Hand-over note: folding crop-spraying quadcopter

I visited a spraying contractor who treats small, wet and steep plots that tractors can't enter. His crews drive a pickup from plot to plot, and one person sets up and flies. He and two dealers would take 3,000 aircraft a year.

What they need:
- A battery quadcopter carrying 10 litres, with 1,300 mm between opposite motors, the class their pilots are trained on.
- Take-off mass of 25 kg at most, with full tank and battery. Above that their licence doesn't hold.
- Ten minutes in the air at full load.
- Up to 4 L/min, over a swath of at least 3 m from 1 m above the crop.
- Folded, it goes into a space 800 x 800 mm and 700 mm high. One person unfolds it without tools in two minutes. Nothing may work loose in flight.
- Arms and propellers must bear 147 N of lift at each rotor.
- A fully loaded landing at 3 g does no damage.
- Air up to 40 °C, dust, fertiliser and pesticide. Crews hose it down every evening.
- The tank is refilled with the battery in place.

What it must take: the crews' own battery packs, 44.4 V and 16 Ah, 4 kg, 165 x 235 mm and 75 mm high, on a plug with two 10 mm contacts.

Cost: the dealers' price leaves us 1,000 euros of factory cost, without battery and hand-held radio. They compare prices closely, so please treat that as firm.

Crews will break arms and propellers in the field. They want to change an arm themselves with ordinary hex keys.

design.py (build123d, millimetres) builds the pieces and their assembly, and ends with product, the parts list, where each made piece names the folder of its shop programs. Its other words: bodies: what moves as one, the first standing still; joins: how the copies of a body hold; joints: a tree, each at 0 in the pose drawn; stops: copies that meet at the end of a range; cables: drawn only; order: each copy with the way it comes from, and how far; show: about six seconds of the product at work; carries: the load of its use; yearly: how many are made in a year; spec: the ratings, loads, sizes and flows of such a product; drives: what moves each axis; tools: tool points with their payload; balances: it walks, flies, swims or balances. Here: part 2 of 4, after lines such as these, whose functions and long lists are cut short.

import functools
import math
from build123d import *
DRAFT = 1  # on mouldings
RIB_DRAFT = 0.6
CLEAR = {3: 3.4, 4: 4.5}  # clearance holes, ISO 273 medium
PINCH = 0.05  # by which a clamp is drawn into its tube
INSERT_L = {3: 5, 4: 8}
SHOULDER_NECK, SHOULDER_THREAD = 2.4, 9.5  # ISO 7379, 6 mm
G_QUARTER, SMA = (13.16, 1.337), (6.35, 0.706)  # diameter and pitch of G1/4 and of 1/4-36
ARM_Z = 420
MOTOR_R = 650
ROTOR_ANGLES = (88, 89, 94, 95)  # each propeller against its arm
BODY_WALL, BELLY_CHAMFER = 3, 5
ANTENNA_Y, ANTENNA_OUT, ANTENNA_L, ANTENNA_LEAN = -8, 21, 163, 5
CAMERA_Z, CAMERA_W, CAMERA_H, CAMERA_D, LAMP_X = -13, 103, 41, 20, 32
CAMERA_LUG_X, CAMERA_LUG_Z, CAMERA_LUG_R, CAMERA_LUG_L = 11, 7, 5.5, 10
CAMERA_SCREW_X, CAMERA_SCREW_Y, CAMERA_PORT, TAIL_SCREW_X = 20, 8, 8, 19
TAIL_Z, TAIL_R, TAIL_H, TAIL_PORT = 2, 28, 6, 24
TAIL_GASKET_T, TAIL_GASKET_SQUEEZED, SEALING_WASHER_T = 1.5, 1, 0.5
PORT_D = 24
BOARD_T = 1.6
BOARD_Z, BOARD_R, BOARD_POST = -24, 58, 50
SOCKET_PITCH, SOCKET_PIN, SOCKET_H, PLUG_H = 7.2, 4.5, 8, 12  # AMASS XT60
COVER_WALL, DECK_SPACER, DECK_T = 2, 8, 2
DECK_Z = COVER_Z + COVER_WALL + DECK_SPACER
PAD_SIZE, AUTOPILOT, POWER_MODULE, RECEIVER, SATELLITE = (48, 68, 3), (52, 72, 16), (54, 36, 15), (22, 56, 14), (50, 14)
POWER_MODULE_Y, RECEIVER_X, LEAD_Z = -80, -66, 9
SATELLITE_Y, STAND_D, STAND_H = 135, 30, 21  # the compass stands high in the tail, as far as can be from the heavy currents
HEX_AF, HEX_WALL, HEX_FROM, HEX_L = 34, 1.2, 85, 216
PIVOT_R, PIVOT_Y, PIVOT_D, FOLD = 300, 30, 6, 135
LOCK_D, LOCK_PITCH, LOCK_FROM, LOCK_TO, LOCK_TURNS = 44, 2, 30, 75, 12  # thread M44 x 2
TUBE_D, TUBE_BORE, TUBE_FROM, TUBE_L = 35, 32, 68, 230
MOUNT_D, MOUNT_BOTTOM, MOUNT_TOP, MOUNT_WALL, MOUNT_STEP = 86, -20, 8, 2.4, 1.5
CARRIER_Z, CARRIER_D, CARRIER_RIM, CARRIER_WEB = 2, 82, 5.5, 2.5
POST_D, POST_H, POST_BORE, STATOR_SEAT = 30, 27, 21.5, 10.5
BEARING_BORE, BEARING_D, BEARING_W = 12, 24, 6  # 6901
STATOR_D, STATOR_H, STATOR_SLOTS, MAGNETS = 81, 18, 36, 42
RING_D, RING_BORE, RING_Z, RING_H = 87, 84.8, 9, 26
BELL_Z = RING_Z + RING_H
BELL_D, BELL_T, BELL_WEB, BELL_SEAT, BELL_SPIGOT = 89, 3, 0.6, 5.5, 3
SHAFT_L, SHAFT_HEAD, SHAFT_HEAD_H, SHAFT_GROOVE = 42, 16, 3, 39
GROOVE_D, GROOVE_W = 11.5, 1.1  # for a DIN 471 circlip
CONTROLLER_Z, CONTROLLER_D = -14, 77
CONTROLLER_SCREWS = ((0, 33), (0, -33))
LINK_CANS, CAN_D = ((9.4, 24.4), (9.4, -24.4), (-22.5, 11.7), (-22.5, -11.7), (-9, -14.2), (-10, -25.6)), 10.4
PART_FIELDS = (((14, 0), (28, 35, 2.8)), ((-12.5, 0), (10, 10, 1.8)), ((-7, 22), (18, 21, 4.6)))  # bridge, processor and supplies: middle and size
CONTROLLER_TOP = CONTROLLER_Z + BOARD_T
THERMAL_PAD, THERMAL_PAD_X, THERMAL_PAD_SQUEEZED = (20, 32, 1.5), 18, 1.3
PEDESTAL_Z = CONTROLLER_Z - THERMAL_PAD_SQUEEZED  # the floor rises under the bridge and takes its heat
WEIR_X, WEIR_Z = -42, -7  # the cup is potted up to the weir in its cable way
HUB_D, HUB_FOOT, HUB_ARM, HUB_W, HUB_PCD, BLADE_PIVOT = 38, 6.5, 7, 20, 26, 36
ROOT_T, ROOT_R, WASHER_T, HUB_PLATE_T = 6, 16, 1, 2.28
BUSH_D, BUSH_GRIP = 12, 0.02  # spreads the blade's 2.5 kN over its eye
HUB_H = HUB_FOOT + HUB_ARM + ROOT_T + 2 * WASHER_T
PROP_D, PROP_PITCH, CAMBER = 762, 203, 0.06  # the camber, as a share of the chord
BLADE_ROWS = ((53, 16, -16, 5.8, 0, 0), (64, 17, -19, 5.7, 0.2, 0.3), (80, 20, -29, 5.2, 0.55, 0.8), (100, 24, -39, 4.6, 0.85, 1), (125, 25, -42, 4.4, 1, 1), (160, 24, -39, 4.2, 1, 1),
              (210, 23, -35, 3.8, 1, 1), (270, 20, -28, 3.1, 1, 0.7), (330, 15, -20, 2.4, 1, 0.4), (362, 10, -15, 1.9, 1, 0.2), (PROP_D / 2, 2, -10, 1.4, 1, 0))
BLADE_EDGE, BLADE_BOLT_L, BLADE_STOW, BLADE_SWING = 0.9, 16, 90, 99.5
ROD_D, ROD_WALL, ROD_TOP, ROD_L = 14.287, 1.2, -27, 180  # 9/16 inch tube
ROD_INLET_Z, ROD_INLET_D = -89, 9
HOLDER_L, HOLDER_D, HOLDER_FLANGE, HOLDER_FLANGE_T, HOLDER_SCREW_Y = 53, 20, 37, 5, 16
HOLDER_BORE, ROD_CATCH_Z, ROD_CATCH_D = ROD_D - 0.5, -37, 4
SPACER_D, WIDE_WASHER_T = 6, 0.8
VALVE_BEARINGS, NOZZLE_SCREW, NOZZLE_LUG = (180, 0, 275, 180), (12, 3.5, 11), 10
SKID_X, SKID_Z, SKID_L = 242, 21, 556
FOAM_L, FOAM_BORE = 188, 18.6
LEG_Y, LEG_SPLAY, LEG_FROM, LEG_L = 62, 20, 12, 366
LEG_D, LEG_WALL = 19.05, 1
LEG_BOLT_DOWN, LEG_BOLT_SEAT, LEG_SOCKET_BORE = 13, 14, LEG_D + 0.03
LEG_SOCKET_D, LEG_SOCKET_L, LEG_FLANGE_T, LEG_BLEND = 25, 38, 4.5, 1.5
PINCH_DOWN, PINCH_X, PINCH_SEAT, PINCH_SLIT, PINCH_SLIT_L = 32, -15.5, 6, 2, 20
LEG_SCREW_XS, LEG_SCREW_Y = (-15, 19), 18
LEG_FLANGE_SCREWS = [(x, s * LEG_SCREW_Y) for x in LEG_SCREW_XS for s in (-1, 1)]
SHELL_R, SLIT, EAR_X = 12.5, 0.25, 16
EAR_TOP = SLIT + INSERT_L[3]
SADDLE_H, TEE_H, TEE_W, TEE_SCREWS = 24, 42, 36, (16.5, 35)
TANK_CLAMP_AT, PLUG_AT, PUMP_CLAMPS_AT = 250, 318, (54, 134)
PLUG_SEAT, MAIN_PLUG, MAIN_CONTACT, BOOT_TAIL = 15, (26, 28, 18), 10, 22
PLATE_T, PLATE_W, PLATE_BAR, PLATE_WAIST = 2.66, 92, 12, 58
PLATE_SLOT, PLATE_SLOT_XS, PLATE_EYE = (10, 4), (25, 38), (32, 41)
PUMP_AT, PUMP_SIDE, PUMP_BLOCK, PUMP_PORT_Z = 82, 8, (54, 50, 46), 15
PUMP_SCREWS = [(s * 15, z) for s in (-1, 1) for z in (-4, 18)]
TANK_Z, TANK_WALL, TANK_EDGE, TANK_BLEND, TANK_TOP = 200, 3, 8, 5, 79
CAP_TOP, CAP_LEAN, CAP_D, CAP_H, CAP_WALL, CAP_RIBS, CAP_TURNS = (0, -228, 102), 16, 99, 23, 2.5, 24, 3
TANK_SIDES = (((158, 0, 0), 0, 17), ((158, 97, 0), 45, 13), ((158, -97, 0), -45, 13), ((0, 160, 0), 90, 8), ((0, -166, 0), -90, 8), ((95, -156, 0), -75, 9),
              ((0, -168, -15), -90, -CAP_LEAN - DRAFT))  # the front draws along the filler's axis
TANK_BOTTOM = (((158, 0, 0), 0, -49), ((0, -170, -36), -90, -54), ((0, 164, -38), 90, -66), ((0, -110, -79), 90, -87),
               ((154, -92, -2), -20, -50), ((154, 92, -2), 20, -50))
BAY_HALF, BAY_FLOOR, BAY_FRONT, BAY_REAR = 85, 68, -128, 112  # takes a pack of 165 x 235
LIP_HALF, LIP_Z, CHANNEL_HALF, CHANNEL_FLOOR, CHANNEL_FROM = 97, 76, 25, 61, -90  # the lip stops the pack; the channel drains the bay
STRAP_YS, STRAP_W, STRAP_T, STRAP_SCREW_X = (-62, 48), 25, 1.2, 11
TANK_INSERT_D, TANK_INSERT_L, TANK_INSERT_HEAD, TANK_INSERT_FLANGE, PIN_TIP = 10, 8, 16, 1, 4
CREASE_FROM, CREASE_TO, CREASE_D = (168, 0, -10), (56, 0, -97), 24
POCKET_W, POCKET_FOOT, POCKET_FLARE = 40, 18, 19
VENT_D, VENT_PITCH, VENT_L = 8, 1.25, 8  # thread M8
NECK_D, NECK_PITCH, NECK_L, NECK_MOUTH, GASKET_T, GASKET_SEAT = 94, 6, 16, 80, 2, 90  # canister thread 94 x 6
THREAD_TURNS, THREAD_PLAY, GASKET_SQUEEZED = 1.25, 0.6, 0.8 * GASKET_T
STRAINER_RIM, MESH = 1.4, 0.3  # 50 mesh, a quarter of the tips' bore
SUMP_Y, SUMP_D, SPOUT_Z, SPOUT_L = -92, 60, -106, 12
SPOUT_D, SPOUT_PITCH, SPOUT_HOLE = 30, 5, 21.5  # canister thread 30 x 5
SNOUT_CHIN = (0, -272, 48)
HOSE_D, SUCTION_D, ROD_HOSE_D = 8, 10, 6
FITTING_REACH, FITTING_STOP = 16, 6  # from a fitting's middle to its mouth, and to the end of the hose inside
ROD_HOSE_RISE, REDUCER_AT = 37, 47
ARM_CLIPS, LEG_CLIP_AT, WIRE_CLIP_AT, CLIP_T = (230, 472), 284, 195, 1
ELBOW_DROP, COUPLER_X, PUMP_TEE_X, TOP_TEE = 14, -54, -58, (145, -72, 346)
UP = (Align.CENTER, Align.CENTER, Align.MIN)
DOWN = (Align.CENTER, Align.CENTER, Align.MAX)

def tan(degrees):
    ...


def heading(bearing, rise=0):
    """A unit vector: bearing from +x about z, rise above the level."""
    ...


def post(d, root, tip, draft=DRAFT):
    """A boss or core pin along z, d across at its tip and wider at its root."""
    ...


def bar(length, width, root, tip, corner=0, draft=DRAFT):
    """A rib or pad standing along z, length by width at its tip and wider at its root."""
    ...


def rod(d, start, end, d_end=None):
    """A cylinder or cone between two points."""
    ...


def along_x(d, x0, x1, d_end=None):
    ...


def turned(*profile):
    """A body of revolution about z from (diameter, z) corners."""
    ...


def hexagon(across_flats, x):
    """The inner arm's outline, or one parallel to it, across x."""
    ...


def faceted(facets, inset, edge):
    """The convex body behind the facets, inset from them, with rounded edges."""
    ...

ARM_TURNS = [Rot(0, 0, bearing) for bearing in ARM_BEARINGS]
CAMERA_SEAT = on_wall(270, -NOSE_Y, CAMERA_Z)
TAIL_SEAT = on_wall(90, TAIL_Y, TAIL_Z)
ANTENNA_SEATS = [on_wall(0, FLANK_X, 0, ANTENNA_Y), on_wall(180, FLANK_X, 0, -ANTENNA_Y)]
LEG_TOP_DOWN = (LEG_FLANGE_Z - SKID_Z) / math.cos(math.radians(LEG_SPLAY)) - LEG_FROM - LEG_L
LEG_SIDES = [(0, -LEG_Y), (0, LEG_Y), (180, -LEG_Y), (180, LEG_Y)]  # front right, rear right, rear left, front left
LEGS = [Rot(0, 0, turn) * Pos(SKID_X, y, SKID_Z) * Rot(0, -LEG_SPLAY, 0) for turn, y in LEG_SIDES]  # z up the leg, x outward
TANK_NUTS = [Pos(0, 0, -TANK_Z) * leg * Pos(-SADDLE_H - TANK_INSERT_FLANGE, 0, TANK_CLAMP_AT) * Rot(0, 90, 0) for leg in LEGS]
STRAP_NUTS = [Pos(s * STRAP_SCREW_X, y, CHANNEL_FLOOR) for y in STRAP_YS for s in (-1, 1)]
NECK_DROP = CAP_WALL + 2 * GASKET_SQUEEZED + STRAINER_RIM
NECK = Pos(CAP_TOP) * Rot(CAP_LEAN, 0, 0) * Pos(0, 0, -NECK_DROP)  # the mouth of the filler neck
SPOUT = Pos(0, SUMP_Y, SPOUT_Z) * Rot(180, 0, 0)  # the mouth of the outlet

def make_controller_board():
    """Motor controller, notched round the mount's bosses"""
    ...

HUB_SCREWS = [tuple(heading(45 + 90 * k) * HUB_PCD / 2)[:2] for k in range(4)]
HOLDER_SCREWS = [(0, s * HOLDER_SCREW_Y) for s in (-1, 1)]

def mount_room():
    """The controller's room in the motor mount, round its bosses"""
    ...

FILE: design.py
def make_rotor_shaft():
    """Bonded into the bell; its head carries the thrust and centres the propeller hub"""
    d, head, groove = BEARING_BORE, SHAFT_HEAD - 0.05, -SHAFT_GROOVE
    with BuildPart() as shaft:
        add(turned((0, SHAFT_HEAD_H), (head - 1, SHAFT_HEAD_H), (head, SHAFT_HEAD_H - 0.5), (head, 0), (d, 0), (d, 0.5 - SHAFT_L), (d - 1, -SHAFT_L), (0, -SHAFT_L)))
        add(turned((GROOVE_D, groove), (d, groove), (d, groove - GROOVE_W), (GROOVE_D, groove - GROOVE_W)), mode=Mode.SUBTRACT)
    return shaft.part


def hub_outline():
    with BuildSketch() as outline:
        SlotCenterToCenter(2 * BLADE_PIVOT, HUB_W)
        Circle(HUB_D / 2)
        fillet(outline.vertices().filter_by(lambda v: abs(v.X) < HUB_D / 2), 8)
    return outline.sketch


def make_propeller_hub():
    with BuildPart() as hub:
        Cylinder(HUB_D / 2, HUB_H, align=UP)
        extrude(Pos(0, 0, HUB_FOOT) * hub_outline(), HUB_ARM)
        Hole(SHAFT_HEAD / 2)
        with Locations(*HUB_SCREWS):
            Hole(CLEAR[4] / 2)
        with Locations((BLADE_PIVOT, 0), (-BLADE_PIVOT, 0)):
            Hole((PIVOT_D + 0.1) / 2)
    return hub.part


def make_hub_plate():
    with BuildPart() as plate:
        extrude(hub_outline(), HUB_PLATE_T)
        Hole(5)
        with Locations(*HUB_SCREWS):
            Hole(CLEAR[4] / 2)
        with Locations((BLADE_PIVOT, 0), (-BLADE_PIVOT, 0)):
            Hole((PIVOT_D + 0.2) / 2)
    return plate.part


def blade_line(row, hand, side):
    """Points from leading to trailing edge: side 1 on the back, -1 on the face, 0 on the camber line."""
    radius, lead, trail, thick, share, rise = row
    chord, slope, points = lead - trail, share * PROP_PITCH / (2 * math.pi * radius), []
    for k in range(7):
        u = (k / 6) ** 2
        swell = (1 - share) * 2.6 * (1 - u) * (0.4 * math.sqrt(u) + u) + share * 2.6 * math.sqrt(u) * (1 - u)  # oval at the shank, aerofoil further out
        camber = rise - slope * chord * u + 4 * CAMBER * share * chord * u * (1 - u)
        points.append(Vector(radius - BLADE_PIVOT, hand * (lead - chord * u), camber + side * (BLADE_EDGE + (thick - BLADE_EDGE) * swell) / 2))
    return points


def blade(hand):
    sections = []
    for row in BLADE_ROWS:
        back, face = blade_line(row, hand, 1), blade_line(row, hand, -1)
        curves = [Edge.make_spline(points, parameters=list(range(len(points)))) for points in (back, face)]
        sections.append(Face(Wire([curves[0], Edge.make_line(back[-1], face[-1]), curves[1], Edge.make_line(face[0], back[0])])))
    shank = BLADE_ROWS[0][0] - BLADE_PIVOT + 1
    with BuildPart() as part:
        with BuildSketch():
            Circle(ROOT_R + 0.5)
            Rectangle(shank, 2 * ROOT_R + 1, align=(Align.MIN, Align.CENTER))
        extrude(amount=ROOT_T / 2, both=True, taper=2)
        loft(sections)
        Hole((BUSH_D - BUSH_GRIP) / 2)
    return part.part


def make_blade_ccw():
    return blade(1)


def make_blade_cw():
    return blade(-1)


def make_rod_holder():
    """Soft socket that lets the spray rod swing aside when it is struck."""
    with BuildPart() as holder:
        add(turned((ROD_D - 3, 0), (HOLDER_FLANGE, 0), (HOLDER_FLANGE - 1, -HOLDER_FLANGE_T), (HOLDER_D + 2.6, -HOLDER_FLANGE_T), (HOLDER_D + 1, -HOLDER_FLANGE_T - 4), (HOLDER_D - 0.6, -HOLDER_L),
                   (ROD_D + 0.8, -HOLDER_L), (HOLDER_BORE, 1 - HOLDER_L), (HOLDER_BORE, ROD_TOP - MOUNT_BOTTOM), (ROD_D - 3, ROD_TOP - MOUNT_BOTTOM)))
        with Locations(*[(0, s * (HOLDER_BORE / 2 + 1.2), ROD_CATCH_Z - MOUNT_BOTTOM) for s in (-1, 1)]):
            Sphere(ROD_CATCH_D / 2)  # pips that catch in the rod's cross hole
        with Locations(*HOLDER_SCREWS):
            add(post(SPACER_D + 4.4, 0, -HOLDER_FLANGE_T, 5))
            Hole(SPACER_D / 2)
    return holder.part


def make_spray_rod():
    with BuildPart() as tube:
        Cylinder(ROD_D / 2, ROD_L, align=DOWN)
        Hole(ROD_D / 2 - ROD_WALL)
        add(rod(ROD_INLET_D, (0, 0, ROD_INLET_Z - ROD_TOP), (-ROD_D, 0, ROD_INLET_Z - ROD_TOP)), mode=Mode.SUBTRACT)  # the hose enters here
        with Locations(Pos(0, 0, ROD_CATCH_Z - ROD_TOP) * Rot(90, 0, 0)):
            Hole(ROD_CATCH_D / 2)
    return tube.part


# ---------------------------------------------------------------- landing gear

def make_leg():
    with BuildPart() as leg:
        Cylinder(LEG_D / 2, LEG_L, align=UP)
        Hole(LEG_D / 2 - LEG_WALL)
        with Locations(Pos(0, 0, LEG_L - LEG_BOLT_DOWN) * Rot(90, 0, 0)):
            Hole(2.1)
    return leg.part


def make_skid():
    with BuildPart() as skid:
        Cylinder(LEG_D / 2, SKID_L)
        Hole(LEG_D / 2 - LEG_WALL)
    return skid.part


def make_skid_sleeve():
    with BuildPart() as sleeve:
        Cylinder(SKID_Z, FOAM_L)
        Hole(FOAM_BORE / 2)
    return sleeve.part


LEG_AXIS = Rot(0, -LEG_SPLAY, 0)
PINCH_AXIS = LEG_AXIS * Pos(PINCH_X, 0, -LEG_TOP_DOWN - PINCH_DOWN) * Rot(90, 0, 0)


def pinch_slit():
    return LEG_AXIS * Pos(PINCH_X, 0, -LEG_TOP_DOWN - LEG_SOCKET_L) * bar(14, PINCH_SLIT, -1, PINCH_SLIT_L, draft=RIB_DRAFT)


def leg_socket_body():
    mouth, (inner, outer) = -LEG_TOP_DOWN - LEG_SOCKET_L, LEG_SCREW_XS
    middle, half, end = ((inner + outer) / 2, 0), (outer - inner) / 2 + 6, LEG_SCREW_Y + 6
    with BuildPart() as socket:
        with Locations(middle):
            Box(outer - inner + 7, 2 * LEG_SCREW_Y, LEG_FLANGE_T - 0.2, align=DOWN)
        add((LEG_AXIS * rod(LEG_SOCKET_D, (0, 0, 8), (0, 0, mouth))).split(Plane.XY.offset(-1), Keep.BOTTOM))
        fillet(socket.edges().filter_by(GeomType.ELLIPSE), LEG_BLEND)
        with BuildPart():
            with BuildSketch(Plane.XY.shift_origin((*middle, 0))) as outline:
                Polygon(*[(s * x, s * y) for s in (1, -1) for x, y in ((half, -end), (half + 1, 0), (half, end))], align=None)
                fillet(outline.vertices().filter_by(lambda v: abs(v.Y) > 1), 6)
            extrude(amount=-LEG_FLANGE_T - 1)
            for s in (-1, 1):
                split(bisect_by=Plane((0, s * LEG_SCREW_Y, -LEG_FLANGE_T), z_dir=heading(-90 * s, 90 - RIB_DRAFT)))
        for s in (-1, 1):
            with Locations(LEG_AXIS * Pos(0, 0, -LEG_TOP_DOWN - LEG_BOLT_DOWN) * Rot(s * 90, 0, 0)):
                add(post(9.5, 0, LEG_BOLT_SEAT, 3))
            with Locations(PINCH_AXIS * Pos(2, 0) * Rot(90 - s * 90, 0, 0)):
                add(bar(14, 10, 0, PINCH_SEAT, 4, 3))
        add(pinch_slit(), mode=Mode.SUBTRACT)
    return socket.part


def make_leg_socket():
    """Flange under the belly with a screw at each corner, and a leaning socket that is slit, pinched and cross-bolted; the leg stands on its shoulder."""
    with BuildPart() as socket:
        add(leg_socket_body())
        with Locations(LEG_AXIS):
            add(post(LEG_D - 3, 8, -LEG_TOP_DOWN), mode=Mode.SUBTRACT)
            add(turned((0, 0.3 * LEG_D - LEG_TOP_DOWN), (LEG_SOCKET_BORE, 0.3 * (LEG_D - LEG_SOCKET_BORE) - LEG_TOP_DOWN), (LEG_SOCKET_BORE, -60), (0, -60)), mode=Mode.SUBTRACT)
        with Locations(LEG_AXIS * Pos(0, 0, -LEG_TOP_DOWN - LEG_BOLT_DOWN) * Rot(90, 0, 0)):
            Hole(2.1)
        with Locations(PINCH_AXIS, *LEG_FLANGE_SCREWS):
            Hole(CLEAR[4] / 2, PINCH_SEAT)
    return socket.part


def half_shell(length, radius=SHELL_R):
    """Half a collar for a leg that lies along y."""
    return rod(2 * radius, (0, -length, 0), (0, length, 0)) & bar(40, length, SLIT, radius + 1)


def leg_room():
    return rod(LEG_D - PINCH, (0, -60, 0), (0, 60, 0))


def ears():
    """Their tips meet those of the other half once the tube is gripped."""
    return bar(2 * EAR_X + 9, 9, SLIT, EAR_TOP, 4.4)


def tee_relief():
    """Keeps the tee off the leg between its lower screws, so that these squeeze the skid"""
    return Pos(0, LEG_FROM + 7.5) * (rod(LEG_D + 0.6, (0, -9, 0), (0, 9, 0)) & bar(40, 15, 0, SHELL_R))


def make_tee_half():
    """Two of these close round leg and skid; each has inserts on one side and screw holes on the other."""
    with BuildPart() as tee:
        add(Rot(0, 0, 90) * half_shell(TEE_W))
        add(Pos(0, TEE_H / 2) * half_shell(TEE_H, SHELL_R - 0.3))
        with Locations(*[(0, y) for y in TEE_SCREWS]):
            add(ears())
        with BuildSketch(Plane.XY.offset(SLIT)):  # gussets between leg and skid
            side = ((TEE_W / 2 - 0.5, TEE_SCREWS[0] - 8), (TEE_W / 2 - 0.5, TEE_SCREWS[0] + 3), (SHELL_R - 2, TEE_SCREWS[1] - 6))
            Polygon(*side, *[(-x, y) for x, y in reversed(side)], align=None)
        extrude(amount=3, taper=DRAFT)
        add(Rot(0, 0, 90) * leg_room(), mode=Mode.SUBTRACT)
        add(Pos(0, LEG_FROM + 20) * (leg_room() & bar(40, 40, 0, LEG_D / 2 + 0.1)), mode=Mode.SUBTRACT)
        add(tee_relief(), mode=Mode.SUBTRACT)
        for x, d in ((EAR_X, CLEAR[3]), (-EAR_X, 4)):
            with Locations(*[(x, y) for y in TEE_SCREWS]):
                Hole(d / 2)
    return tee.part


def make_clamp_cap():
    with BuildPart() as cap:
        add([half_shell(18), ears()])
        add(leg_room(), mode=Mode.SUBTRACT)
        with Locations((EAR_X, 0), (-EAR_X, 0)):
            Hole(CLEAR[3] / 2)
    return cap.part


def make_clamp_saddle():
    """Stands the tank or the pump plate off a leg; its screw lies hidden under the leg."""
    with BuildPart() as saddle:
        add([half_shell(18), ears(), post(15, 5, SADDLE_H)])
        add([leg_room(), post(9, 0, SADDLE_H - 3)], mode=Mode.SUBTRACT)
        Hole(CLEAR[4] / 2)
        with Locations((EAR_X, 0), (-EAR_X, 0)):
            Hole(2)
    return saddle.part


def plug_holder_pocket():
    return bar(17, MAIN_PLUG[1], 0, PLUG_SEAT - 3, 2)


def make_plug_holder():
    with BuildPart() as holder:
        add([bar(24, MAIN_PLUG[1] + 7, SLIT, PLUG_SEAT, 2), ears()])
        with Locations(*[(0, s * (MAIN_PLUG[1] / 2 + 1.7)) for s in (-1, 1)]):
            add(bar(19, 2.4, PLUG_SEAT, PLUG_SEAT + MAIN_PLUG[2], 1))
        add([leg_room(), plug_holder_pocket()], mode=Mode.SUBTRACT)
        Hole(CLEAR[3] / 2)
        with Locations((EAR_X, 0), (-EAR_X, 0)):
            Hole(2)
    return holder.part


def make_pump_plate():
    bars = [at - PUMP_AT for at in PUMP_CLAMPS_AT]
    with BuildPart() as plate:
        with BuildSketch() as outline:
            with Locations(*[(0, y) for y in bars]):
                Rectangle(PLATE_W, PLATE_BAR)
            with Locations((0, sum(bars) / 2)):
                Rectangle(PLATE_WAIST, bars[1] - bars[0])
            Polygon((0, bars[1]), (0, 20), (PLATE_WAIST / 2, 20), (PLATE_W / 2, bars[1] - PLATE_BAR / 2), (PLATE_W / 2, bars[1]), align=None)
            fillet(outline.vertices(), 3)
            with Locations(*[(s * x, y) for x in PLATE_SLOT_XS for y in bars for s in (-1, 1)]):
                SlotOverall(*PLATE_SLOT, mode=Mode.SUBTRACT)
            with Locations(*[(0, y) for y in bars], PLATE_EYE):
                Circle(2.7, mode=Mode.SUBTRACT)  # M4 clinch nuts, and an eye for a cable tie
            with Locations(*[(PUMP_SIDE + x, y) for x, y in PUMP_SCREWS]):
                Circle(CLEAR[3] / 2, mode=Mode.SUBTRACT)
        extrude(amount=PLATE_T)
    return plate.part


# ---------------------------------------------------------------- tank

def thread_core(d, pitch):
    return d - pitch / 2


def thread_ridge(d, pitch, in_cap=False):
    """The coarse thread of a neck whose mouth is at z = 0, or the one in its cap, which bears under it."""
    core, top = thread_core(d, pitch), -pitch * (0.8 if in_cap else 0.45)
    foot, crest = (d + THREAD_PLAY + 0.4, core + THREAD_PLAY) if in_cap else (core - 0.4, d)
    low = top - THREAD_TURNS * pitch
    section = Face(Wire.make_polygon([(across / 2, 0, low + share * pitch) for across, share in ((foot, -0.25), (crest, -0.12), (crest, 0.12), (foot, 0.25))]))
    return Rot(0, 0, 40) * Solid.sweep(section, Edge.make_helix(pitch, top - low, foot / 2, (0, 0, low)), is_frenet=True)


def make_tank_insert():
    """Blind and flanged."""
    d, length, flange = TANK_INSERT_D, TANK_INSERT_L, TANK_INSERT_FLANGE
    with BuildPart() as insert:
        add(turned((0, -length), (d, -length), (d, 0), (TANK_INSERT_HEAD, 0), (TANK_INSERT_HEAD, flange), (0, flange)))
        with Locations((0, 0, flange)):
            Hole(2, length)
    return insert.part


@functools.cache
def tank_form(inset):
    """The tank's outside, or with an inset its inside: faceted belly, a ridge each side of the battery bay, filler neck and sump."""
    deck = ((0, 0, TANK_TOP), 0, 90)
    ramps = (((0, 118, TANK_TOP), 90, 74), ((0, -135, TANK_TOP), -90, 68))
    lip = (((0, 0, LIP_Z), 0, -90), ((LIP_HALF, 0, LIP_Z), 0, -50))
    bay = (((0, 0, BAY_FLOOR), 0, -90), ((BAY_HALF, 0, BAY_FLOOR), 0, -15), ((0, BAY_FRONT, BAY_FLOOR), -90, -18), ((0, BAY_REAR, BAY_FLOOR), 90, -10))
    channel = (((0, 0, CHANNEL_FLOOR), 0, -90), ((CHANNEL_HALF, 0, CHANNEL_FLOOR), 0, -20), ((0, CHANNEL_FROM, CHANNEL_FLOOR), -90, -20))
    filler, spout = thread_core(NECK_D, NECK_PITCH) - 2 * inset, thread_core(SPOUT_D, SPOUT_PITCH) - 2 * inset
    chin = Plane(SNOUT_CHIN, z_dir=heading(-90, -56)).offset(-inset)
    snout = (((0, 0, TANK_TOP - 2), 0, 90), ((0, -168, TANK_TOP - 2), 90, 72), ((0, -131, 0), 90, 0), ((0, -222, 0), -90, 0), ((43, -222, 60), -9, 2))
    cheeks = (((0, -170, -22), -90, -40), ((46, 0, 77), 0, 60), ((0, 0, 72), 0, 90), ((0, -130, 0), 90, 0), ((0, -178, 0), -90, 0), ((80, 0, 0), 0, 0), ((57, -166, 10), -45, 5), ((0, 0, -45), 0, -90))
    with BuildPart() as neck:
        add(faceted(snout, inset, TANK_EDGE))
        add(NECK * Rot(0, 0, 90) * rod(NECK_D - 2 * inset, (0, 0, 0), (0, 0, -130), NECK_D + 3 - 2 * inset))
        crease = neck.edges(Select.NEW)
        split(bisect_by=chin, keep=Keep.BOTTOM)
        fillet([edge for edge in neck.edges() if min(line.distance_to(edge @ 0.5) for line in crease) < 0.001], TANK_EDGE + inset)
        fillet(neck.faces().filter_by(chin).edges(), 2 * TANK_WALL - inset)
        add(NECK * turned((filler, 0), (filler, -NECK_L - 0.3 * inset), (filler + 4, -NECK_L - 0.3 * inset - 3), (filler + 4, 0)), mode=Mode.SUBTRACT)
    with BuildPart() as form:
        add(faceted((deck, *ramps, *TANK_SIDES, *TANK_BOTTOM), inset, TANK_EDGE))
        for hollow in (lip, bay, channel):
            add(faceted(hollow, -inset, TANK_WALL), mode=Mode.SUBTRACT)
            fillet(form.edges(Select.NEW), TANK_BLEND - inset)
        for side in (1, -1):  # a crease stiffens each side of the belly
            add(rod(CREASE_D + 2 * inset, *[(side * x, y, z) for x, y, z in (CREASE_FROM, CREASE_TO)]), mode=Mode.SUBTRACT)
        for nut in TANK_NUTS:  # a pocket for each leg's saddle
            with BuildPart(mode=Mode.SUBTRACT) as pocket:
                with BuildSketch(Plane(nut).offset(-inset)):
                    Polygon(*[(x, s * (POCKET_W / 2 - x * tan(POCKET_FLARE))) for x, s in ((POCKET_FOOT, -1), (POCKET_FOOT, 1), (-70, 1), (-70, -1))], align=None)
                    if inset:
                        offset(amount=inset, kind=Kind.INTERSECTION)
                extrude(amount=60)
                fillet(pocket.edges(), TANK_BLEND + inset)
            fillet(form.edges(Select.NEW), TANK_BLEND - inset)
        add(faceted(cheeks, inset, TANK_EDGE))
        add(neck.part)
        with Locations((0, SUMP_Y)):
            add(turned((0, SPOUT_Z), (spout, SPOUT_Z), (spout, SPOUT_Z + SPOUT_L + 0.4 * inset), (SUMP_D - 2 * inset, -79 + 0.4 * inset), (SUMP_D + 4 - 2 * inset, -55), (0, -55)))
        fillet(form.edges(Select.NEW), TANK_WALL + inset)
    return form.part


def insert_pocket(inset):
    """The blind pocket that a round-nosed pin leaves, or with an inset the boss behind it."""
    with BuildPart() as pocket:
        Cylinder((TANK_INSERT_D - PINCH) / 2 + inset, TANK_INSERT_L + PIN_TIP + inset, align=DOWN)
        fillet(pocket.edges().sort_by(Axis.Z)[0], PIN_TIP + inset)
        if inset:
            add(post(TANK_INSERT_D + 2 * inset - 1, 0.5 - inset, -inset - 1.5, 45))
    return pocket.part


@functools.cache
def tank_outside():
    """With the threads of both necks, and a blind pocket for each insert."""
    with BuildPart() as outside:
        add(tank_form(0))
        add(NECK * thread_ridge(NECK_D, NECK_PITCH))
        add(SPOUT * thread_ridge(SPOUT_D, SPOUT_PITCH))
        with Locations(*TANK_NUTS, *STRAP_NUTS):
            add(insert_pocket(0), mode=Mode.SUBTRACT)
    return outside.part


def make_tank():
    """One blow moulding; only filler and outlet pierce its wall."""
    with BuildPart() as tank:
        add(tank_outside())
        add(tank_form(TANK_WALL) - [nut * insert_pocket(TANK_WALL) for nut in (*TANK_NUTS, *STRAP_NUTS)], mode=Mode.SUBTRACT)
    return tank.part


def make_battery_strap():
    """Screwed down in the channel; its two ends close over the pack, and lie folded while the bay is empty"""
    low, stack = CHANNEL_FLOOR + TANK_INSERT_FLANGE, BAY_FLOOR + 5 * STRAP_T
    half = [(CHANNEL_HALF - 6, low), (CHANNEL_HALF + 3, BAY_FLOOR), (BAY_HALF - 4, BAY_FLOOR), (BAY_HALF - 4, stack), (CHANNEL_HALF + 7, stack), (CHANNEL_HALF + 7, BAY_FLOOR + STRAP_T),
            (CHANNEL_HALF + 2.6, BAY_FLOOR + STRAP_T), (CHANNEL_HALF - 6.4, low + STRAP_T)]
    with BuildPart() as strap:
        with BuildSketch(Plane.XZ) as side:
            Polygon(*half, *[(-x, z) for x, z in reversed(half)], align=None)
            fillet(side.vertices().group_by(Axis.Y)[-1], 2)
        extrude(amount=STRAP_W / 2, both=True)
        with Locations((STRAP_SCREW_X, 0, low), (-STRAP_SCREW_X, 0, low)):
            Hole(CLEAR[4] / 2)
    return strap.part


def make_filler_cap():
    bore = NECK_D + THREAD_PLAY
    with BuildPart() as cap:
        add(post(CAP_D - 0.6, -CAP_H, 1))
        fillet(cap.edges().sort_by(Axis.Z)[-1], 3)
        add(turned((0, 0), (CAP_D - 13, 0), (CAP_D - 11, 1), (0, 1)), mode=Mode.SUBTRACT)  # the top is sunk inside its rim
        with PolarLocations(CAP_D / 2 - 0.3, CAP_RIBS):
            add(bar(2, 5, -CAP_H, -4))
        add(turned((0, -CAP_WALL), (GASKET_SEAT, -CAP_WALL), (GASKET_SEAT, -CAP_WALL - 1), (bore, -CAP_WALL - 1), (bore, 0.5 - CAP_H), (bore + 1, -CAP_H), (0, -CAP_H)), mode=Mode.SUBTRACT)
        add(Pos(0, 0, -NECK_DROP) * thread_ridge(NECK_D, NECK_PITCH, True))
        Hole(VENT_D / 2 + 0.2)
    return cap.part


def make_cap_gasket():
    with BuildPart() as gasket:
        Cylinder(GASKET_SEAT / 2 + 0.5, GASKET_T, align=DOWN)
        Hole(NECK_MOUTH / 2)
    return gasket.part


def make_outlet_cap():
    bore, rim = SPOUT_D + THREAD_PLAY, SPOUT_L + GASKET_SQUEEZED
    with BuildPart() as cap:
        add(turned((0, -7), (19, -7), (19.4, -3), (SPOUT_D + 3, -3), (SPOUT_D + 5, -2), (SPOUT_D + 5.4, rim), (bore, rim), (bore, 1), (SPOUT_D, 1), (SPOUT_D, 0), (0, 0)))
        with PolarLocations(SPOUT_D / 2 + 2.6, CAP_RIBS // 2):
            add(bar(2, 3, rim - 1, -1))
        add(Pos(0, 0, GASKET_SQUEEZED) * Rot(180, 0, 0) * thread_ridge(SPOUT_D, SPOUT_PITCH, True))
        Hole(G_QUARTER[0] / 2)  # port G1/4
    return cap.part

# ---------------------------------------------------------------- standard parts

def make_cap_screw(m, length):
    """ISO 4762"""
    head = {3: 5.5, 4: 7}[m]
    with BuildPart() as screw:
        add(turned((0, -length), (0.76 * m, -length), (m, 0.12 * m - length), (m, 0), (head, 0), (head, 0.9 * m), (0.9 * head, m), (0, m)))
        with BuildSketch(Plane.XY.offset(m)):
            RegularPolygon((m + 2) / 4, 6, major_radius=False)
        extrude(amount=-0.55 * m, mode=Mode.SUBTRACT)
    return screw.part


def make_button_screw(m, length):
    """ISO 7380"""
    with BuildPart() as screw:
        add(turned((0, -length), (0.76 * m, -length), (m, 0.12 * m - length), (m, 0), (1.9 * m, 0), (1.9 * m, 0.55 * m), (0, 0.55 * m)))
        fillet(screw.edges().sort_by(Axis.Z)[-1], 0.5 * m)
        with BuildSketch(Plane.XY.offset(0.55 * m)):
            RegularPolygon((m + 1) / 4, 6, major_radius=False)
        extrude(amount=-0.33 * m, mode=Mode.SUBTRACT)
    return screw.part


def make_shoulder_bolt(length):
    """ISO 7379; the shoulder ends inside the joint, so that the locknut sets its friction."""
    neck, tip = -length - SHOULDER_NECK, -length - SHOULDER_THREAD
    with BuildPart() as bolt:
        add(turned((0, tip), (4, tip), (5, tip + 0.5), (5, neck), (3.9, neck), (3.9, -length), (PIVOT_D - 0.02, -length), (PIVOT_D - 0.02, 0), (10, 0), (10, 4), (9, 4.5), (0, 4.5)))
        with BuildSketch(Plane.XY.offset(4.5)):
            RegularPolygon(1.5, 6, major_radius=False)
        extrude(amount=-2.4, mode=Mode.SUBTRACT)
    return bolt.part


def make_locknut(m):
    """ISO 10511"""
    flats, metal, height = {4: (7, 3.2, 5), 5: (8, 4.7, 6.2)}[m]
    with BuildPart() as nut:
        with BuildSketch():
            RegularPolygon(flats / 2, 6, major_radius=False)
        extrude(amount=metal)
        add(rod(0.94 * flats, (0, 0, metal), (0, 0, height), 0.8 * flats))
        Hole(m / 2)
    return nut.part


def make_thin_nut(d, flats, height):
    with BuildPart() as nut:
        Cylinder(0.58 * flats, height, align=UP)
        chamfer(nut.edges().filter_by(GeomType.CIRCLE), 0.07 * flats)
        with BuildSketch():
            RegularPolygon(flats / 2, 6, major_radius=False)
            Circle(d / 2, mode=Mode.SUBTRACT)
        extrude(amount=height, mode=Mode.INTERSECT)
    return nut.part


def make_ring(bore, outside, low, high):
    with BuildPart() as ring:
        add(turned((bore, low), (outside, low), (outside, high), (bore, high)))
    return ring.part


def make_sealing_washer():
    return make_ring(3.2, 7, 0, SEALING_WASHER_T)


def make_pivot_washer():
    """ISO 7089"""
    return make_ring(5.3, 10, 0, WASHER_T)


def make_insert(m):
    return make_ring(m, m + 1, -INSERT_L[m], 0)


def make_standoff(length):
    with BuildPart() as standoff:
        Cylinder(0.59 * 5.5, length, align=UP)
        chamfer(standoff.edges().filter_by(GeomType.CIRCLE), 0.44)
        with BuildSketch():
            RegularPolygon(2.75, 6, major_radius=False, rotation=30)
        extrude(amount=length, mode=Mode.INTERSECT)
        add(turned((0, 0), (2.35, 0), (2.35, -0.75), (3, -0.75), (3, -5.7), (2.4, -6), (0, -6)))
        with Locations((0, 0, length)):
            Hole(1.5, 6)
    return standoff.part


def make_clinch_nut():
    with BuildPart() as nut:
        add(turned((4, -0.9), (5.4, -0.9), (5.4, 0), (7.9, 0), (7.9, 2), (4, 2)))
    return nut.part


def make_bearing_outer_ring():
    with BuildPart() as ring:
        add(turned((15.9, 0.3), (20.4, 0.3), (20.4, 0), (BEARING_D, 0), (BEARING_D, BEARING_W), (20.4, BEARING_W), (20.4, BEARING_W - 0.3), (15.9, BEARING_W - 0.3)))
    return ring.part


def make_circlip():
    with BuildPart() as clip:
        with BuildSketch():
            with Locations((0, 0.36)):
                Circle(7.2)
            with Locations((0, -6.5)):
                RectangleRounded(10, 4.6, 1.5)
            Circle(5.75, mode=Mode.SUBTRACT)
            Rectangle(3.3, 12, align=(Align.CENTER, Align.MAX), mode=Mode.SUBTRACT)
            with Locations((3.3, -7), (-3.3, -7)):
                Circle(0.85, mode=Mode.SUBTRACT)
        extrude(amount=1)
    return clip.part


def make_tube_pin():
    with BuildPart() as pin:
        Cylinder(1.5, 40, align=UP)
        chamfer(pin.edges().filter_by(GeomType.CIRCLE), 0.3)
        Hole(0.9)
        with Locations((1.5, 0)):
            Box(3, 0.4, 40, align=UP, mode=Mode.SUBTRACT)
    return pin.part


def make_grommet(d, offset):
    """Its skin is pierced and stretched round the leads."""
    with BuildPart() as grommet:
        add(turned((0, -2), (PORT_D + 4, -2), (PORT_D + 6, 0), (PORT_D, 0), (PORT_D, BODY_WALL), (PORT_D + 1.6, BODY_WALL), (PORT_D - 1.5, BODY_WALL + 3),
                   (PORT_D - 5, BODY_WALL + 3), (PORT_D - 5, -1), (0, -1)))
        with BuildSketch():
            SlotCenterToCenter(2 * offset, d, rotation=90)
        extrude(amount=-2, mode=Mode.SUBTRACT)
    return grommet.part


def make_camera_bush():
    with BuildPart() as bush:
        add(turned((3, -1.5), (11, -1.5), (11, 0), (CAMERA_PORT + 0.8, 0), (CAMERA_PORT + 0.8, 2), (CAMERA_PORT - 0.4, 2.8), (3, 2.8)))
    return bush.part


# ---------------------------------------------------------------- bought electrics

def stator_teeth():
    with BuildSketch() as teeth:
        with PolarLocations(34.7, STATOR_SLOTS):
            Rectangle(11.4, 2.6)
        with PolarLocations(STATOR_D / 2 - 0.7, STATOR_SLOTS):
            Rectangle(1.2, 5)
    return teeth.sketch


def make_stator_core():
    with BuildPart() as core:
        with BuildSketch():
            Circle(29.5)
            Circle(POST_D / 2, mode=Mode.SUBTRACT)
            with PolarLocations(22, 8):
                Circle(4.5, mode=Mode.SUBTRACT)
            add(stator_teeth())
        extrude(amount=STATOR_H)
    return core.part


def make_stator_windings():
    with BuildPart() as coils:
        with BuildSketch(Plane.XY.offset(-3)):
            Circle(38.5)
            Circle(29.5, mode=Mode.SUBTRACT)
            with PolarLocations(35, STATOR_SLOTS, 180 / STATOR_SLOTS):
                Rectangle(8, 0.6, mode=Mode.SUBTRACT)
        extrude(amount=STATOR_H + 6)
        extrude(stator_teeth(), STATOR_H, mode=Mode.SUBTRACT)
    return coils.part


def make_magnet_ring():
    with BuildPart() as ring:
        add(make_ring(RING_BORE, RING_D, 0, RING_H))
        with BuildSketch(Plane.XY.offset(CARRIER_Z + STATOR_SEAT - RING_Z)):
            with PolarLocations(STATOR_D / 2 + 1.3, MAGNETS):
                Rectangle(1.8, 5)
        extrude(amount=STATOR_H)
    return ring.part


def make_thermal_pad():
    with BuildPart() as pad:
        Box(*THERMAL_PAD, align=UP)
    return pad.part


def make_potting():
    """Poured once all leads are soldered; only the capacitors' cans stand out of it."""
    with BuildPart() as potting:
        add(mount_room())
        split(bisect_by=Plane.XY.offset(WEIR_Z), keep=Keep.BOTTOM)
        add([Pos(0, 0, CONTROLLER_Z) * make_controller_board(), Pos(THERMAL_PAD_X, 0, PEDESTAL_Z) * make_thermal_pad()], mode=Mode.SUBTRACT)
        with Locations(*CONTROLLER_SCREWS):
            add(turned((0, CONTROLLER_Z), (5.7, CONTROLLER_Z), (5.7, CONTROLLER_TOP + 1.7), (0, CONTROLLER_TOP + 1.7)), mode=Mode.SUBTRACT)
        with Locations(*[(x, y, CONTROLLER_TOP) for x, y in LINK_CANS]):
            Cylinder(CAN_D / 2, -CONTROLLER_TOP, align=UP, mode=Mode.SUBTRACT)
            Box(CAN_D + 0.2, CAN_D + 0.2, 3, align=UP, mode=Mode.SUBTRACT)
        for middle, size in PART_FIELDS:
            with Locations((*middle, CONTROLLER_TOP)):
                Box(*size, align=UP, mode=Mode.SUBTRACT)
    return potting.part


def make_navigation_lamp():
    with BuildPart() as lamp:
        add(bar(24, 13, 0, -8, 6, 5))
        fillet(lamp.edges().group_by(Axis.Z)[0], 4)
        Cylinder(3, 4, align=UP)
    return lamp.part


def xt60(height):
    """The keyed body of an XT60 connector."""
    with BuildPart() as body:
        with BuildSketch() as outline:
            Rectangle(8.2, 16)
            chamfer(outline.vertices().group_by(Axis.Y)[0], 2.5)
        extrude(amount=height)
    return body.part


XT60_PINS = ((0, SOCKET_PITCH / 2), (0, -SOCKET_PITCH / 2))


def make_power_socket():
    with BuildPart() as socket:
        add(xt60(SOCKET_H))
        with Locations(*XT60_PINS):
            Cylinder(SOCKET_PIN / 2 - 0.1, 3.5, align=DOWN)
            with Locations((0, 0, SOCKET_H)):
                Hole(1.75, 7)
    return socket.part


def make_power_plug():
    with BuildPart() as plug:
        add(xt60(PLUG_H))
        with Locations(*XT60_PINS):
            Cylinder(1.76, 6.5, align=DOWN)
    return plug.part


def make_battery_plug():
    """Its two contacts face the tail."""
    with BuildPart() as plug:
        Box(*MAIN_PLUG, align=UP)
        fillet(plug.edges().filter_by(Axis.X), 3)
        with Locations(*[Pos(MAIN_PLUG[0] / 2, s * MAIN_PLUG[1] / 4, MAIN_PLUG[2] / 2 + 1.5) * Rot(0, 90, 0) for s in (-1, 1)]):
            Hole(MAIN_CONTACT / 2, 14)
        Hole(1.5, 8)
    return plug.part


def make_plug_boot():
    with BuildPart() as boot:
        for x, sizes in ((0, MAIN_PLUG[1:]), (-BOOT_TAIL, (20, 11))):
            with BuildSketch(Plane.YZ.offset(x - MAIN_PLUG[0] / 2)):
                with Locations((0, MAIN_PLUG[2] / 2)):
                    RectangleRounded(*sizes, 4)
        loft()
    return boot.part


def module(size, plugs):
    """A cased unit with a keyed lead plug at each of the given places"""
    with BuildPart() as case:
        Box(*size, align=UP)
        fillet(case.edges().filter_by(Axis.Z), 4)
        chamfer(case.edges().group_by(Axis.Z)[-1], 1.5)
        with Locations(*plugs):
            Box(7, 7, 5)
    return case.part


PLUG_OUT = 3.5
AUTOPILOT_PLUGS = {"motor 1": (26, 26), "motor 2": (-26, 26), "motor 3": (-26, -26), "motor 4": (26, -26), "radio": (-26, 8), "pump": (-26, -12), "tail": (26, 0), "power": (0, -36), "satellite": (0, 36)}
RECEIVER_PLUGS = {"autopilot": (14, 8), "camera": (0, -28), "left": (-14, -4), "right": (-14, 16)}


def make_flight_controller():
    return module(AUTOPILOT, [(x, y, LEAD_Z - PAD_SIZE[2]) for x, y in AUTOPILOT_PLUGS.values()])


def make_power_module():
    return module(POWER_MODULE, [(0, POWER_MODULE[1] / 2, LEAD_Z), *[(x, -POWER_MODULE[1] / 2, LEAD_Z) for x in (-7, 7)]])


def make_radio_receiver():
    return module(RECEIVER, [(x, y, LEAD_Z) for x, y in RECEIVER_PLUGS.values()])


def make_satellite_receiver():
    with BuildPart() as puck:
        add(turned((0, 0), (STAND_D, 0), (STAND_D, 3), (10, 5), (10, STAND_H), (0, STAND_H)))
        with Locations((0, 0, STAND_H)):
            Cylinder(SATELLITE[0] / 2, SATELLITE[1], align=UP)
        fillet(puck.edges().sort_by(Axis.Z)[-1], 2)
        with Locations((0, -SATELLITE[0] / 2, STAND_H + LEAD_Z)):
            Box(7, 7, 5)
    return puck.part


def make_antenna():
    with BuildPart() as antenna:
        Cylinder(3.175, 9, align=DOWN)  # SMA bulkhead thread, 1/4-36
        Cylinder(5.5, ANTENNA_OUT, align=UP)
        with Locations(Pos(0, 0, ANTENNA_OUT) * Rot(-90, 0, 0)):
            add(turned((0, -7), (9, -7), (12.5, -4), (12.5, 45), (6, ANTENNA_L - 3), (3, ANTENNA_L), (0, ANTENNA_L)))
    return antenna.part


def make_camera_housing():
    with BuildPart() as camera:
        with BuildSketch():
            SlotOverall(CAMERA_W, CAMERA_H)
        extrude(amount=CAMERA_D)
        fillet(camera.edges().group_by(Axis.Z)[-1], 2.5)
        with BuildSketch(Plane.XY.offset(CAMERA_D)):
            SlotOverall(CAMERA_W - 9, CAMERA_H - 9)
        extrude(amount=-1.5, mode=Mode.SUBTRACT)
        with Locations(*[(x, 0, CAMERA_D) for x in (-LAMP_X, 0, LAMP_X)]):
            Hole(10.5, 6)
        with Locations(*[(s * CAMERA_LUG_X, CAMERA_H / 2, CAMERA_LUG_Z) for s in (-1, 1)]):
            Cylinder(CAMERA_LUG_R, CAMERA_LUG_L, rotation=(0, 90, 0))
        with Locations((CAMERA_SCREW_X, CAMERA_SCREW_Y), (-CAMERA_SCREW_X, CAMERA_SCREW_Y)):
            Hole(1.5, 8)
    return camera.part


def make_camera_hood():
    """The brow over the camera, with the knuckle that lies between its lugs."""
    with BuildPart() as hood:
        with Locations((0, CAMERA_H / 2, CAMERA_LUG_Z)):
            Cylinder(CAMERA_LUG_R + 1, 2 * CAMERA_LUG_X - CAMERA_LUG_L, rotation=(0, 90, 0))
        with BuildSketch(Plane.XY.offset(CAMERA_LUG_Z + CAMERA_LUG_R)), Locations((0, CAMERA_H / 2)):
            SlotOverall(CAMERA_W - CAMERA_H, 5)
        extrude(amount=5)
        split(bisect_by=Plane.ZX.offset(CAMERA_H / 2))
    return hood.part


def make_lamp_lens():
    with BuildPart() as lens:
        Cylinder(10.5, 6, align=UP)
        fillet(lens.edges().sort_by(Axis.Z)[-1], 1.5)
    return lens.part


def make_camera_lens():
    with BuildPart() as lens:
        add(turned((0, 0), (21, 0), (21, 4.5), (17, 7), (14, 7), (13, 5), (0, 5)))
        with Locations((0, 0, 0.5)):
            Sphere(6.5, arc_size1=0, align=UP)
    return lens.part


def make_status_lamp():
    with BuildPart() as lamp:
        with Locations((0, 0, -BODY_WALL)):
            Box(2 * TAIL_SCREW_X + 10, 28, 10, align=DOWN)
            Cylinder(TAIL_PORT / 2 - 0.5, BODY_WALL + 1, align=UP)
        with Locations((0, 5, 1)):
            Box(5, 5, 1.6, align=UP)
        with Locations((0, -5)):  # USB-C socket
            add(bar(9, 3.3, 0, 4, 1.4, 0))
            add(bar(8.3, 2.6, -2, 4, 1.1, 0), mode=Mode.SUBTRACT)
        with Locations(*[(s * TAIL_SCREW_X, 0, -BODY_WALL) for s in (-1, 1)]):
            Hole(1.5, 8.5)
    return lamp.part


def make_usb_bung():
    with BuildPart() as bung:
        add([bar(16, 10, 0, 1.5, 4), bar(13.3, 7.3, 0, -1.9, 3)])
    return bung.part


# ---------------------------------------------------------------- bought spray parts

def make_pump_case():
    """Motor can, crankcase with the two ports, and valve head."""
    half, cover = PUMP_BLOCK[2] / 2, Plane.XZ.offset(PUMP_BLOCK[1] / 2)
    with BuildPart() as pump:
        Box(*PUMP_BLOCK)
        fillet(pump.edges().filter_by(Axis.Z), 8)
        add(turned((0, -57), (38, -57), (42, -54), (42, -half), (0, -half)))
        add(turned((0, half), (44, half), (42, half + 14), (34, half + 16), (33, half + 29), (29, half + 31), (0, half + 31)))
        with Locations((0, 0, half)), GridLocations(42, 38, 2, 2):
            Cylinder(2.75, 3, align=UP)
        with BuildSketch(cover):  # the crankcase's cover and its four screws
            RectangleRounded(PUMP_BLOCK[0] - 16, PUMP_BLOCK[2] - 4, 3)
        extrude(amount=0.8)
        with Locations(cover.offset(0.8)), GridLocations(30, 34, 2, 2):
            add(make_button_screw(3, 2))
        with Locations((0, 0, PUMP_PORT_Z)):
            add([along_x(13, -31, 30), along_x(SUCTION_D - 2.3, 30, 42), along_x(HOSE_D - 2.4, -39, -31)])
            add([along_x(SUCTION_D - 1.7, 39, 42, SUCTION_D - 2.5), along_x(HOSE_D - 1.8, -37, -39, HOSE_D - 2.6)])  # barbs
            add([along_x(5, 0, 42), along_x(3.6, -39, 0)], mode=Mode.SUBTRACT)
        add(turned((0, -58), (5.1, -58), (5.1, -52), (31, -52), (31, -25), (5.1, -25), (5.1, -17), (26, -17), (26, -3), (0, -3)), mode=Mode.SUBTRACT)
        with Locations(*[Pos(x, PUMP_BLOCK[1] / 2, z) * Rot(90, 0, 0) for x, z in PUMP_SCREWS]):
            Hole(1.5, 8)
    return pump.part


def make_pump_rotor():
    with BuildPart() as rotor:
        add(turned((0, -56.5), (5, -56.5), (5, -51.9), (30, -51.9), (30, -25.1), (5, -25.1), (5, -6), (0, -6)))
        with Locations((1.5, 0, -10)):  # the eccentric that works the diaphragm
            Cylinder(9.5, 8)
    return rotor.part


def make_nozzle_body():
    """Clamps on the rod's end, with a barb for the hose inside it and an anti-drip valve at its side."""
    with BuildPart() as body:
        add(turned((0, -36), (17, -36), (17, -3), (19, -1), (23, -1), (23, 2), (19, 2), (19, 20), (ROD_D, 20), (ROD_D, 0), (4.1, 0), (4.1, 8), (4.8, 8), (3.8, 11), (0, 11)))
        with Locations(Pos(0, 0, -13) * Rot(0, 90, 0)):
            add(turned((0, 0), (16, 0), (16, 10), (27, 10), (27, 23), (15, 27), (13, 37), (0, 37)))
            with PolarLocations(13.5, 6), Locations((0, 0, 16.5)):
                Box(4, 3, 12)
        with Locations(NOZZLE_SCREW):
            Box(8, NOZZLE_LUG, 9, align=(Align.CENTER, Align.MAX, Align.CENTER))
        with Locations(Pos(NOZZLE_SCREW) * Pos(0, -NOZZLE_SCREW[1])):
            Box(12, 1, 18, mode=Mode.SUBTRACT)  # the clamp's slit
            add([rod(3, (0, 0, 0), (0, -9, 0)), rod(CLEAR[3], (0, 0, 0), (0, 9, 0))], mode=Mode.SUBTRACT)
        Hole(1.4)
    return body.part


def make_nozzle_cap():
    with BuildPart() as cap:
        add(turned((17, -29), (26, -29), (26, -41), (17, -52), (10, -52), (10, -36), (17, -36)))
        with PolarLocations(14, 2, 90):
            add(bar(7, 3, -34, -46, 1.4, 8))
    return cap.part


def make_nozzle_tip():
    with BuildPart() as tip:
        add(turned((2.8, -36), (10, -36), (10, -55), (6, -58), (1.2, -58), (1.2, -54), (2.8, -52)))
        with Locations((0, 0, -58)):
            Box(12, 2.4, 2.4, rotation=(45, 0, 0), mode=Mode.SUBTRACT)  # the groove that spreads the fan
    return tip.part


def make_cap_vent():
    with BuildPart() as vent:
        add(turned((2, -VENT_L), (VENT_D, -VENT_L), (VENT_D, 0), (12, 0), (12, 9), (19, 12), (19, 17), (15, 19), (2, 19)))
    return vent.part


def make_inlet_strainer():
    """Hangs on the filler's mouth between two gaskets, well clear of its bore."""
    collar = NECK_MOUTH + 0.4
    with BuildPart() as basket:
        add(turned((0, -38), (54, -38), (76, -1.4), (collar, -1.4), (collar, 0), (GASKET_SEAT, 0), (GASKET_SEAT, STRAINER_RIM), (75, STRAINER_RIM), (52.6, -37), (0, -37)))
        with Locations((0, 0, -38)), GridLocations(1, 0, 35, 1):
            Box(MESH, 38, 3, mode=Mode.SUBTRACT)
    return basket.part


def make_outlet_strainer():
    with BuildPart() as strainer:
        add(turned((0, 15.4), (13, 15.4), (17, 0), (18.4, 0), (18.4, GASKET_T), (14, 16), (0, 16)))
        with Locations((0, 0, 10)), GridLocations(1, 0, 11, 1):
            Box(MESH, 22, 14, mode=Mode.SUBTRACT)
    return strainer.part


def make_outlet_elbow():
    with BuildPart() as elbow:
        with BuildSketch():
            RegularPolygon(8.5, 6, major_radius=False)
        extrude(amount=-5)
        add(turned((0, 6.5), (13.16, 6.5), (13.16, 0), (14, 0), (14, -ELBOW_DROP - 5), (10, -ELBOW_DROP - 7), (0, -ELBOW_DROP - 7)))
        with Locations((0, 0, -ELBOW_DROP)):
            add([along_x(12, -13, 0), along_x(SUCTION_D - 2.9, -29, -13)])
            add([along_x(5, -29, 0), rod(7, (0, 0, -3), (0, 0, 30))], mode=Mode.SUBTRACT)
    return elbow.part


def make_hose_clamp():
    with BuildPart() as clamp:
        add(make_ring(SUCTION_D - 0.1, SUCTION_D + 1.4, -3, 3))
        add(rod(6, (-8, 8.4, 0), (12, 8.4, 0)))
    return clamp.part


def make_ear_clamp(d):
    with BuildPart() as clamp:
        with BuildSketch():
            Circle(d / 2 + 0.4)
            with Locations((0, d / 2 + 1)):
                RectangleRounded(4, 3, 0.8)
            Circle(d / 2 - 0.1, mode=Mode.SUBTRACT)
        extrude(amount=2.5, both=True)
    return clamp.part


FITTING_MOUTHS = (Rot(0, 0, 0), Rot(180, 0, 0), Rot(0, 90, 0))  # the run along z, the branch along x


def push_in(*hoses):
    """A push-in union or tee for hoses of these diameters."""
    with BuildPart() as fitting:
        for mouth, d in zip(FITTING_MOUTHS, hoses):
            add(mouth * turned((0, 0), (d + 2.5 - mouth.z_axis.direction.X, 0), (d + 2.5, FITTING_STOP - 1), (d + 5, FITTING_STOP + 1), (d + 5, FITTING_REACH), (0, FITTING_REACH)))
        for mouth, d in zip(FITTING_MOUTHS, hoses):
            bore = 0.7 * d - mouth.z_axis.direction.X / 2
            add(mouth * turned((0, 0), (bore, 0), (bore, FITTING_STOP), (d - 0.06, FITTING_STOP), (d - 0.06, FITTING_REACH - 3), (d + 2.5, FITTING_REACH - 3),
                               (d + 2.5, FITTING_REACH), (0, FITTING_REACH)), mode=Mode.SUBTRACT)
    return fitting.part


def make_hose_tee():
    return push_in(HOSE_D, HOSE_D, HOSE_D)


def make_reducer():
    return push_in(HOSE_D, ROD_HOSE_D)


def make_suction_union():
    return push_in(SUCTION_D, SUCTION_D)


def make_release_collar(d):
    with BuildPart() as collar:
        with Locations((0, 0, FITTING_REACH)):
            add(turned((d + 0.2, -3), (d + 2.5, -3), (d + 2.5, 0), (d + 4.5, 0), (d + 4.5, 2.5), (d + 0.2, 2.5)))
    return collar.part


def hose_clip(section):
    """A strap round a tube, with an eye for the hose under it."""
    drop = section.bounding_box().size.Y / 2 + CLIP_T + HOSE_D / 2
    with BuildPart() as clip:
        with BuildSketch():
            add(section)
            offset(amount=CLIP_T)
            with Locations((0, -drop)):
                Circle(HOSE_D / 2 + CLIP_T)
                Circle(HOSE_D / 2, mode=Mode.SUBTRACT)
            add(section, mode=Mode.SUBTRACT)
        extrude(amount=2, both=True)
    return clip.part


def make_inner_hose_clip():
    return hose_clip(Plane.YZ.to_local_coords(hexagon(HEX_AF, 0)))


def make_outer_hose_clip():
    return hose_clip(Face(Wire.make_circle(TUBE_D / 2)))


def make_leg_hose_clip():
    return hose_clip(Face(Wire.make_circle(LEG_D / 2)))


def way(place):
    return place.z_axis.direction


def spot(place, x=0, y=0, z=0):
    return (place * Pos(x, y, z)).position


def swept(d, path):
    with BuildPart() as tube:
        with BuildSketch(Plane(path @ 0, z_dir=path % 0)):
            Circle(d / 2)
            Circle(d / 2 - (1.5 if d > ROD_HOSE_D else 1), mode=Mode.SUBTRACT)
        sweep(path=path)
    return tube.part


def hose(d, start, end, *between):
    """Leaves each of two places straight along its z, and curves through the points between."""
    a, b = spot(start, z=13), spot(end, z=13)
    return swept(d, Wire([Edge.make_line(start.position, a), Edge.make_spline([a, *map(Vector, between), b], [way(start), -way(end)], scale=False), Edge.make_line(b, end.position)]))


def mouth(fitting, k):
    return fitting * FITTING_MOUTHS[k] * Pos(0, 0, FITTING_STOP)


def make_sump_hose():
    return make_ring(SUCTION_D - 3, SUCTION_D, 0, -COUPLER_X - FITTING_STOP - 13)


def make_suction_hose():
    return hose(SUCTION_D, mouth(UNION, 1), PUMP * Pos(30, 0, PUMP_PORT_Z) * Rot(0, 90, 0))


def make_delivery_hose():
    return make_ring(HOSE_D - 3, HOSE_D, 0, -PUMP_TEE_X - FITTING_STOP - 31)


CLIP_EYE_Y = -LEG_D / 2 - CLIP_T - HOSE_D / 2


def make_riser_hose():
    return hose(HOSE_D, mouth(TEES[0], 0), mouth(TEES[1], 1), (-212, -98, 210), spot(LEG_CLIPS[0], y=CLIP_EYE_Y))


def make_loop_hose():
    return hose(HOSE_D, mouth(TEES[0], 1), mouth(TEES[2], 1), (-265, -135, 74), (-226, -165, 53), (-158, -188, 47), (-82, -188, 62), (-12, -172, 86), (58, -150, 115),
                (120, -128, 152), (160, -96, 202), spot(LEG_CLIPS[1], y=CLIP_EYE_Y))


def make_rod_hose():
    with BuildLine() as path:
        FilletPolyline(mouth(REDUCER, 1).position, ROD_HOSE_KNEE, (0, 0, ROD_TOP - ROD_L), radius=12)
    return swept(ROD_HOSE_D, path.wire())


# ---------------------------------------------------------------- places

def each(places, *offsets):
    """Every offset, a location or a point, taken from every place."""
    return [place * (offset if isinstance(offset, Location) else Pos(*offset)) for place in places for offset in offsets]


def copies(piece, places):
    return [place * piece for place in places]


def on_leg(leg, at, bearing):
    """A clamp's place: y up the leg, z out of it."""
    return leg * Plane((0, 0, at), x_dir=heading(bearing + 90), z_dir=heading(bearing)).location


FLIP = Rot(180, 0, 0)
BODY = Pos(0, 0, ARM_Z)
ARMS = each([BODY], *ARM_TURNS)
HINGES = each(ARMS, (PIVOT_R, 0))
COLLARS = each(HINGES, Pos(LOCK_FROM, 0) * Rot(0, 90, 0))
MOTORS = each(ARMS, (MOTOR_R, 0))
ROTORS = [motor * Rot(0, 0, angle) for motor, angle in zip(MOTORS, ROTOR_ANGLES)]
HUBS = each(ROTORS, (0, 0, BELL_Z + BELL_SEAT))
BEARINGS = each(MOTORS, (0, 0, CARRIER_Z), (0, 0, CARRIER_Z + POST_H - BEARING_W))
BLADE_PINS = each(HUBS, *[Rot(0, 0, turn) * Pos(BLADE_PIVOT, 0) for turn in (0, 180)])
BLADES = each(BLADE_PINS, (0, 0, HUB_H - WASHER_T - ROOT_T / 2))
NOZZLE_TIPS = [Pos(spot(motor, z=ROD_TOP - ROD_L)) for motor in MOTORS]  # every fan lies across the line of flight
NOZZLES = [tip * Rot(0, 0, bearing) for tip, bearing in zip(NOZZLE_TIPS, VALVE_BEARINGS)]
ROD_HOSE_KNEE = Vector(0, 0, ROD_INLET_Z - (ROD_D - ROD_WALL) / 2 * tan(ROD_HOSE_RISE))
REDUCER = Plane(ROD_HOSE_KNEE + heading(180, ROD_HOSE_RISE) * REDUCER_AT, x_dir=(0, 1, 0), z_dir=heading(180, ROD_HOSE_RISE)).location
REDUCERS = each(MOTORS, REDUCER)
BOARD_TOP = BODY * Pos(0, 0, BOARD_Z + BOARD_T)
DECK_TOP = BODY * Pos(0, 0, DECK_Z + DECK_T)
CAMERA, TAIL = BODY * CAMERA_SEAT, BODY * TAIL_SEAT
ANTENNAS = [BODY * seat * Rot(0, 0, side * ANTENNA_LEAN) for seat, side in zip(ANTENNA_SEATS, (1, -1))]
LEG_BOLTS = each(LEGS, Pos(0, 0, LEG_FROM + LEG_L - LEG_BOLT_DOWN))
LEG_BOLTS = [place * Rot(-90 * math.copysign(1, y), 0, 0) for place, (_, y) in zip(LEG_BOLTS, LEG_SIDES)]  # heads toward nose and tail
PINCH_BOLTS = each(LEGS, Pos(PINCH_X, 0, LEG_FROM + LEG_L - PINCH_DOWN) * Rot(90, 0, 0))
TEE_HALVES = [on_leg(leg, 0, bearing) for leg in LEGS for bearing in (0, 180)]
SKIDS = [Pos(side * SKID_X, 0, SKID_Z) * Rot(90, 0, 0) for side in (1, -1)]
SADDLES = [*[on_leg(leg, TANK_CLAMP_AT, 180) for leg in LEGS], *[on_leg(LEGS[3], at, 90) for at in PUMP_CLAMPS_AT]]
PLUG_HOLDER = on_leg(LEGS[1], PLUG_AT, 0)
CLAMP_CAPS = each([*SADDLES, PLUG_HOLDER], Rot(0, 180, 0))
BATTERY_PLUG = PLUG_HOLDER * Pos(0, 0, PLUG_SEAT)
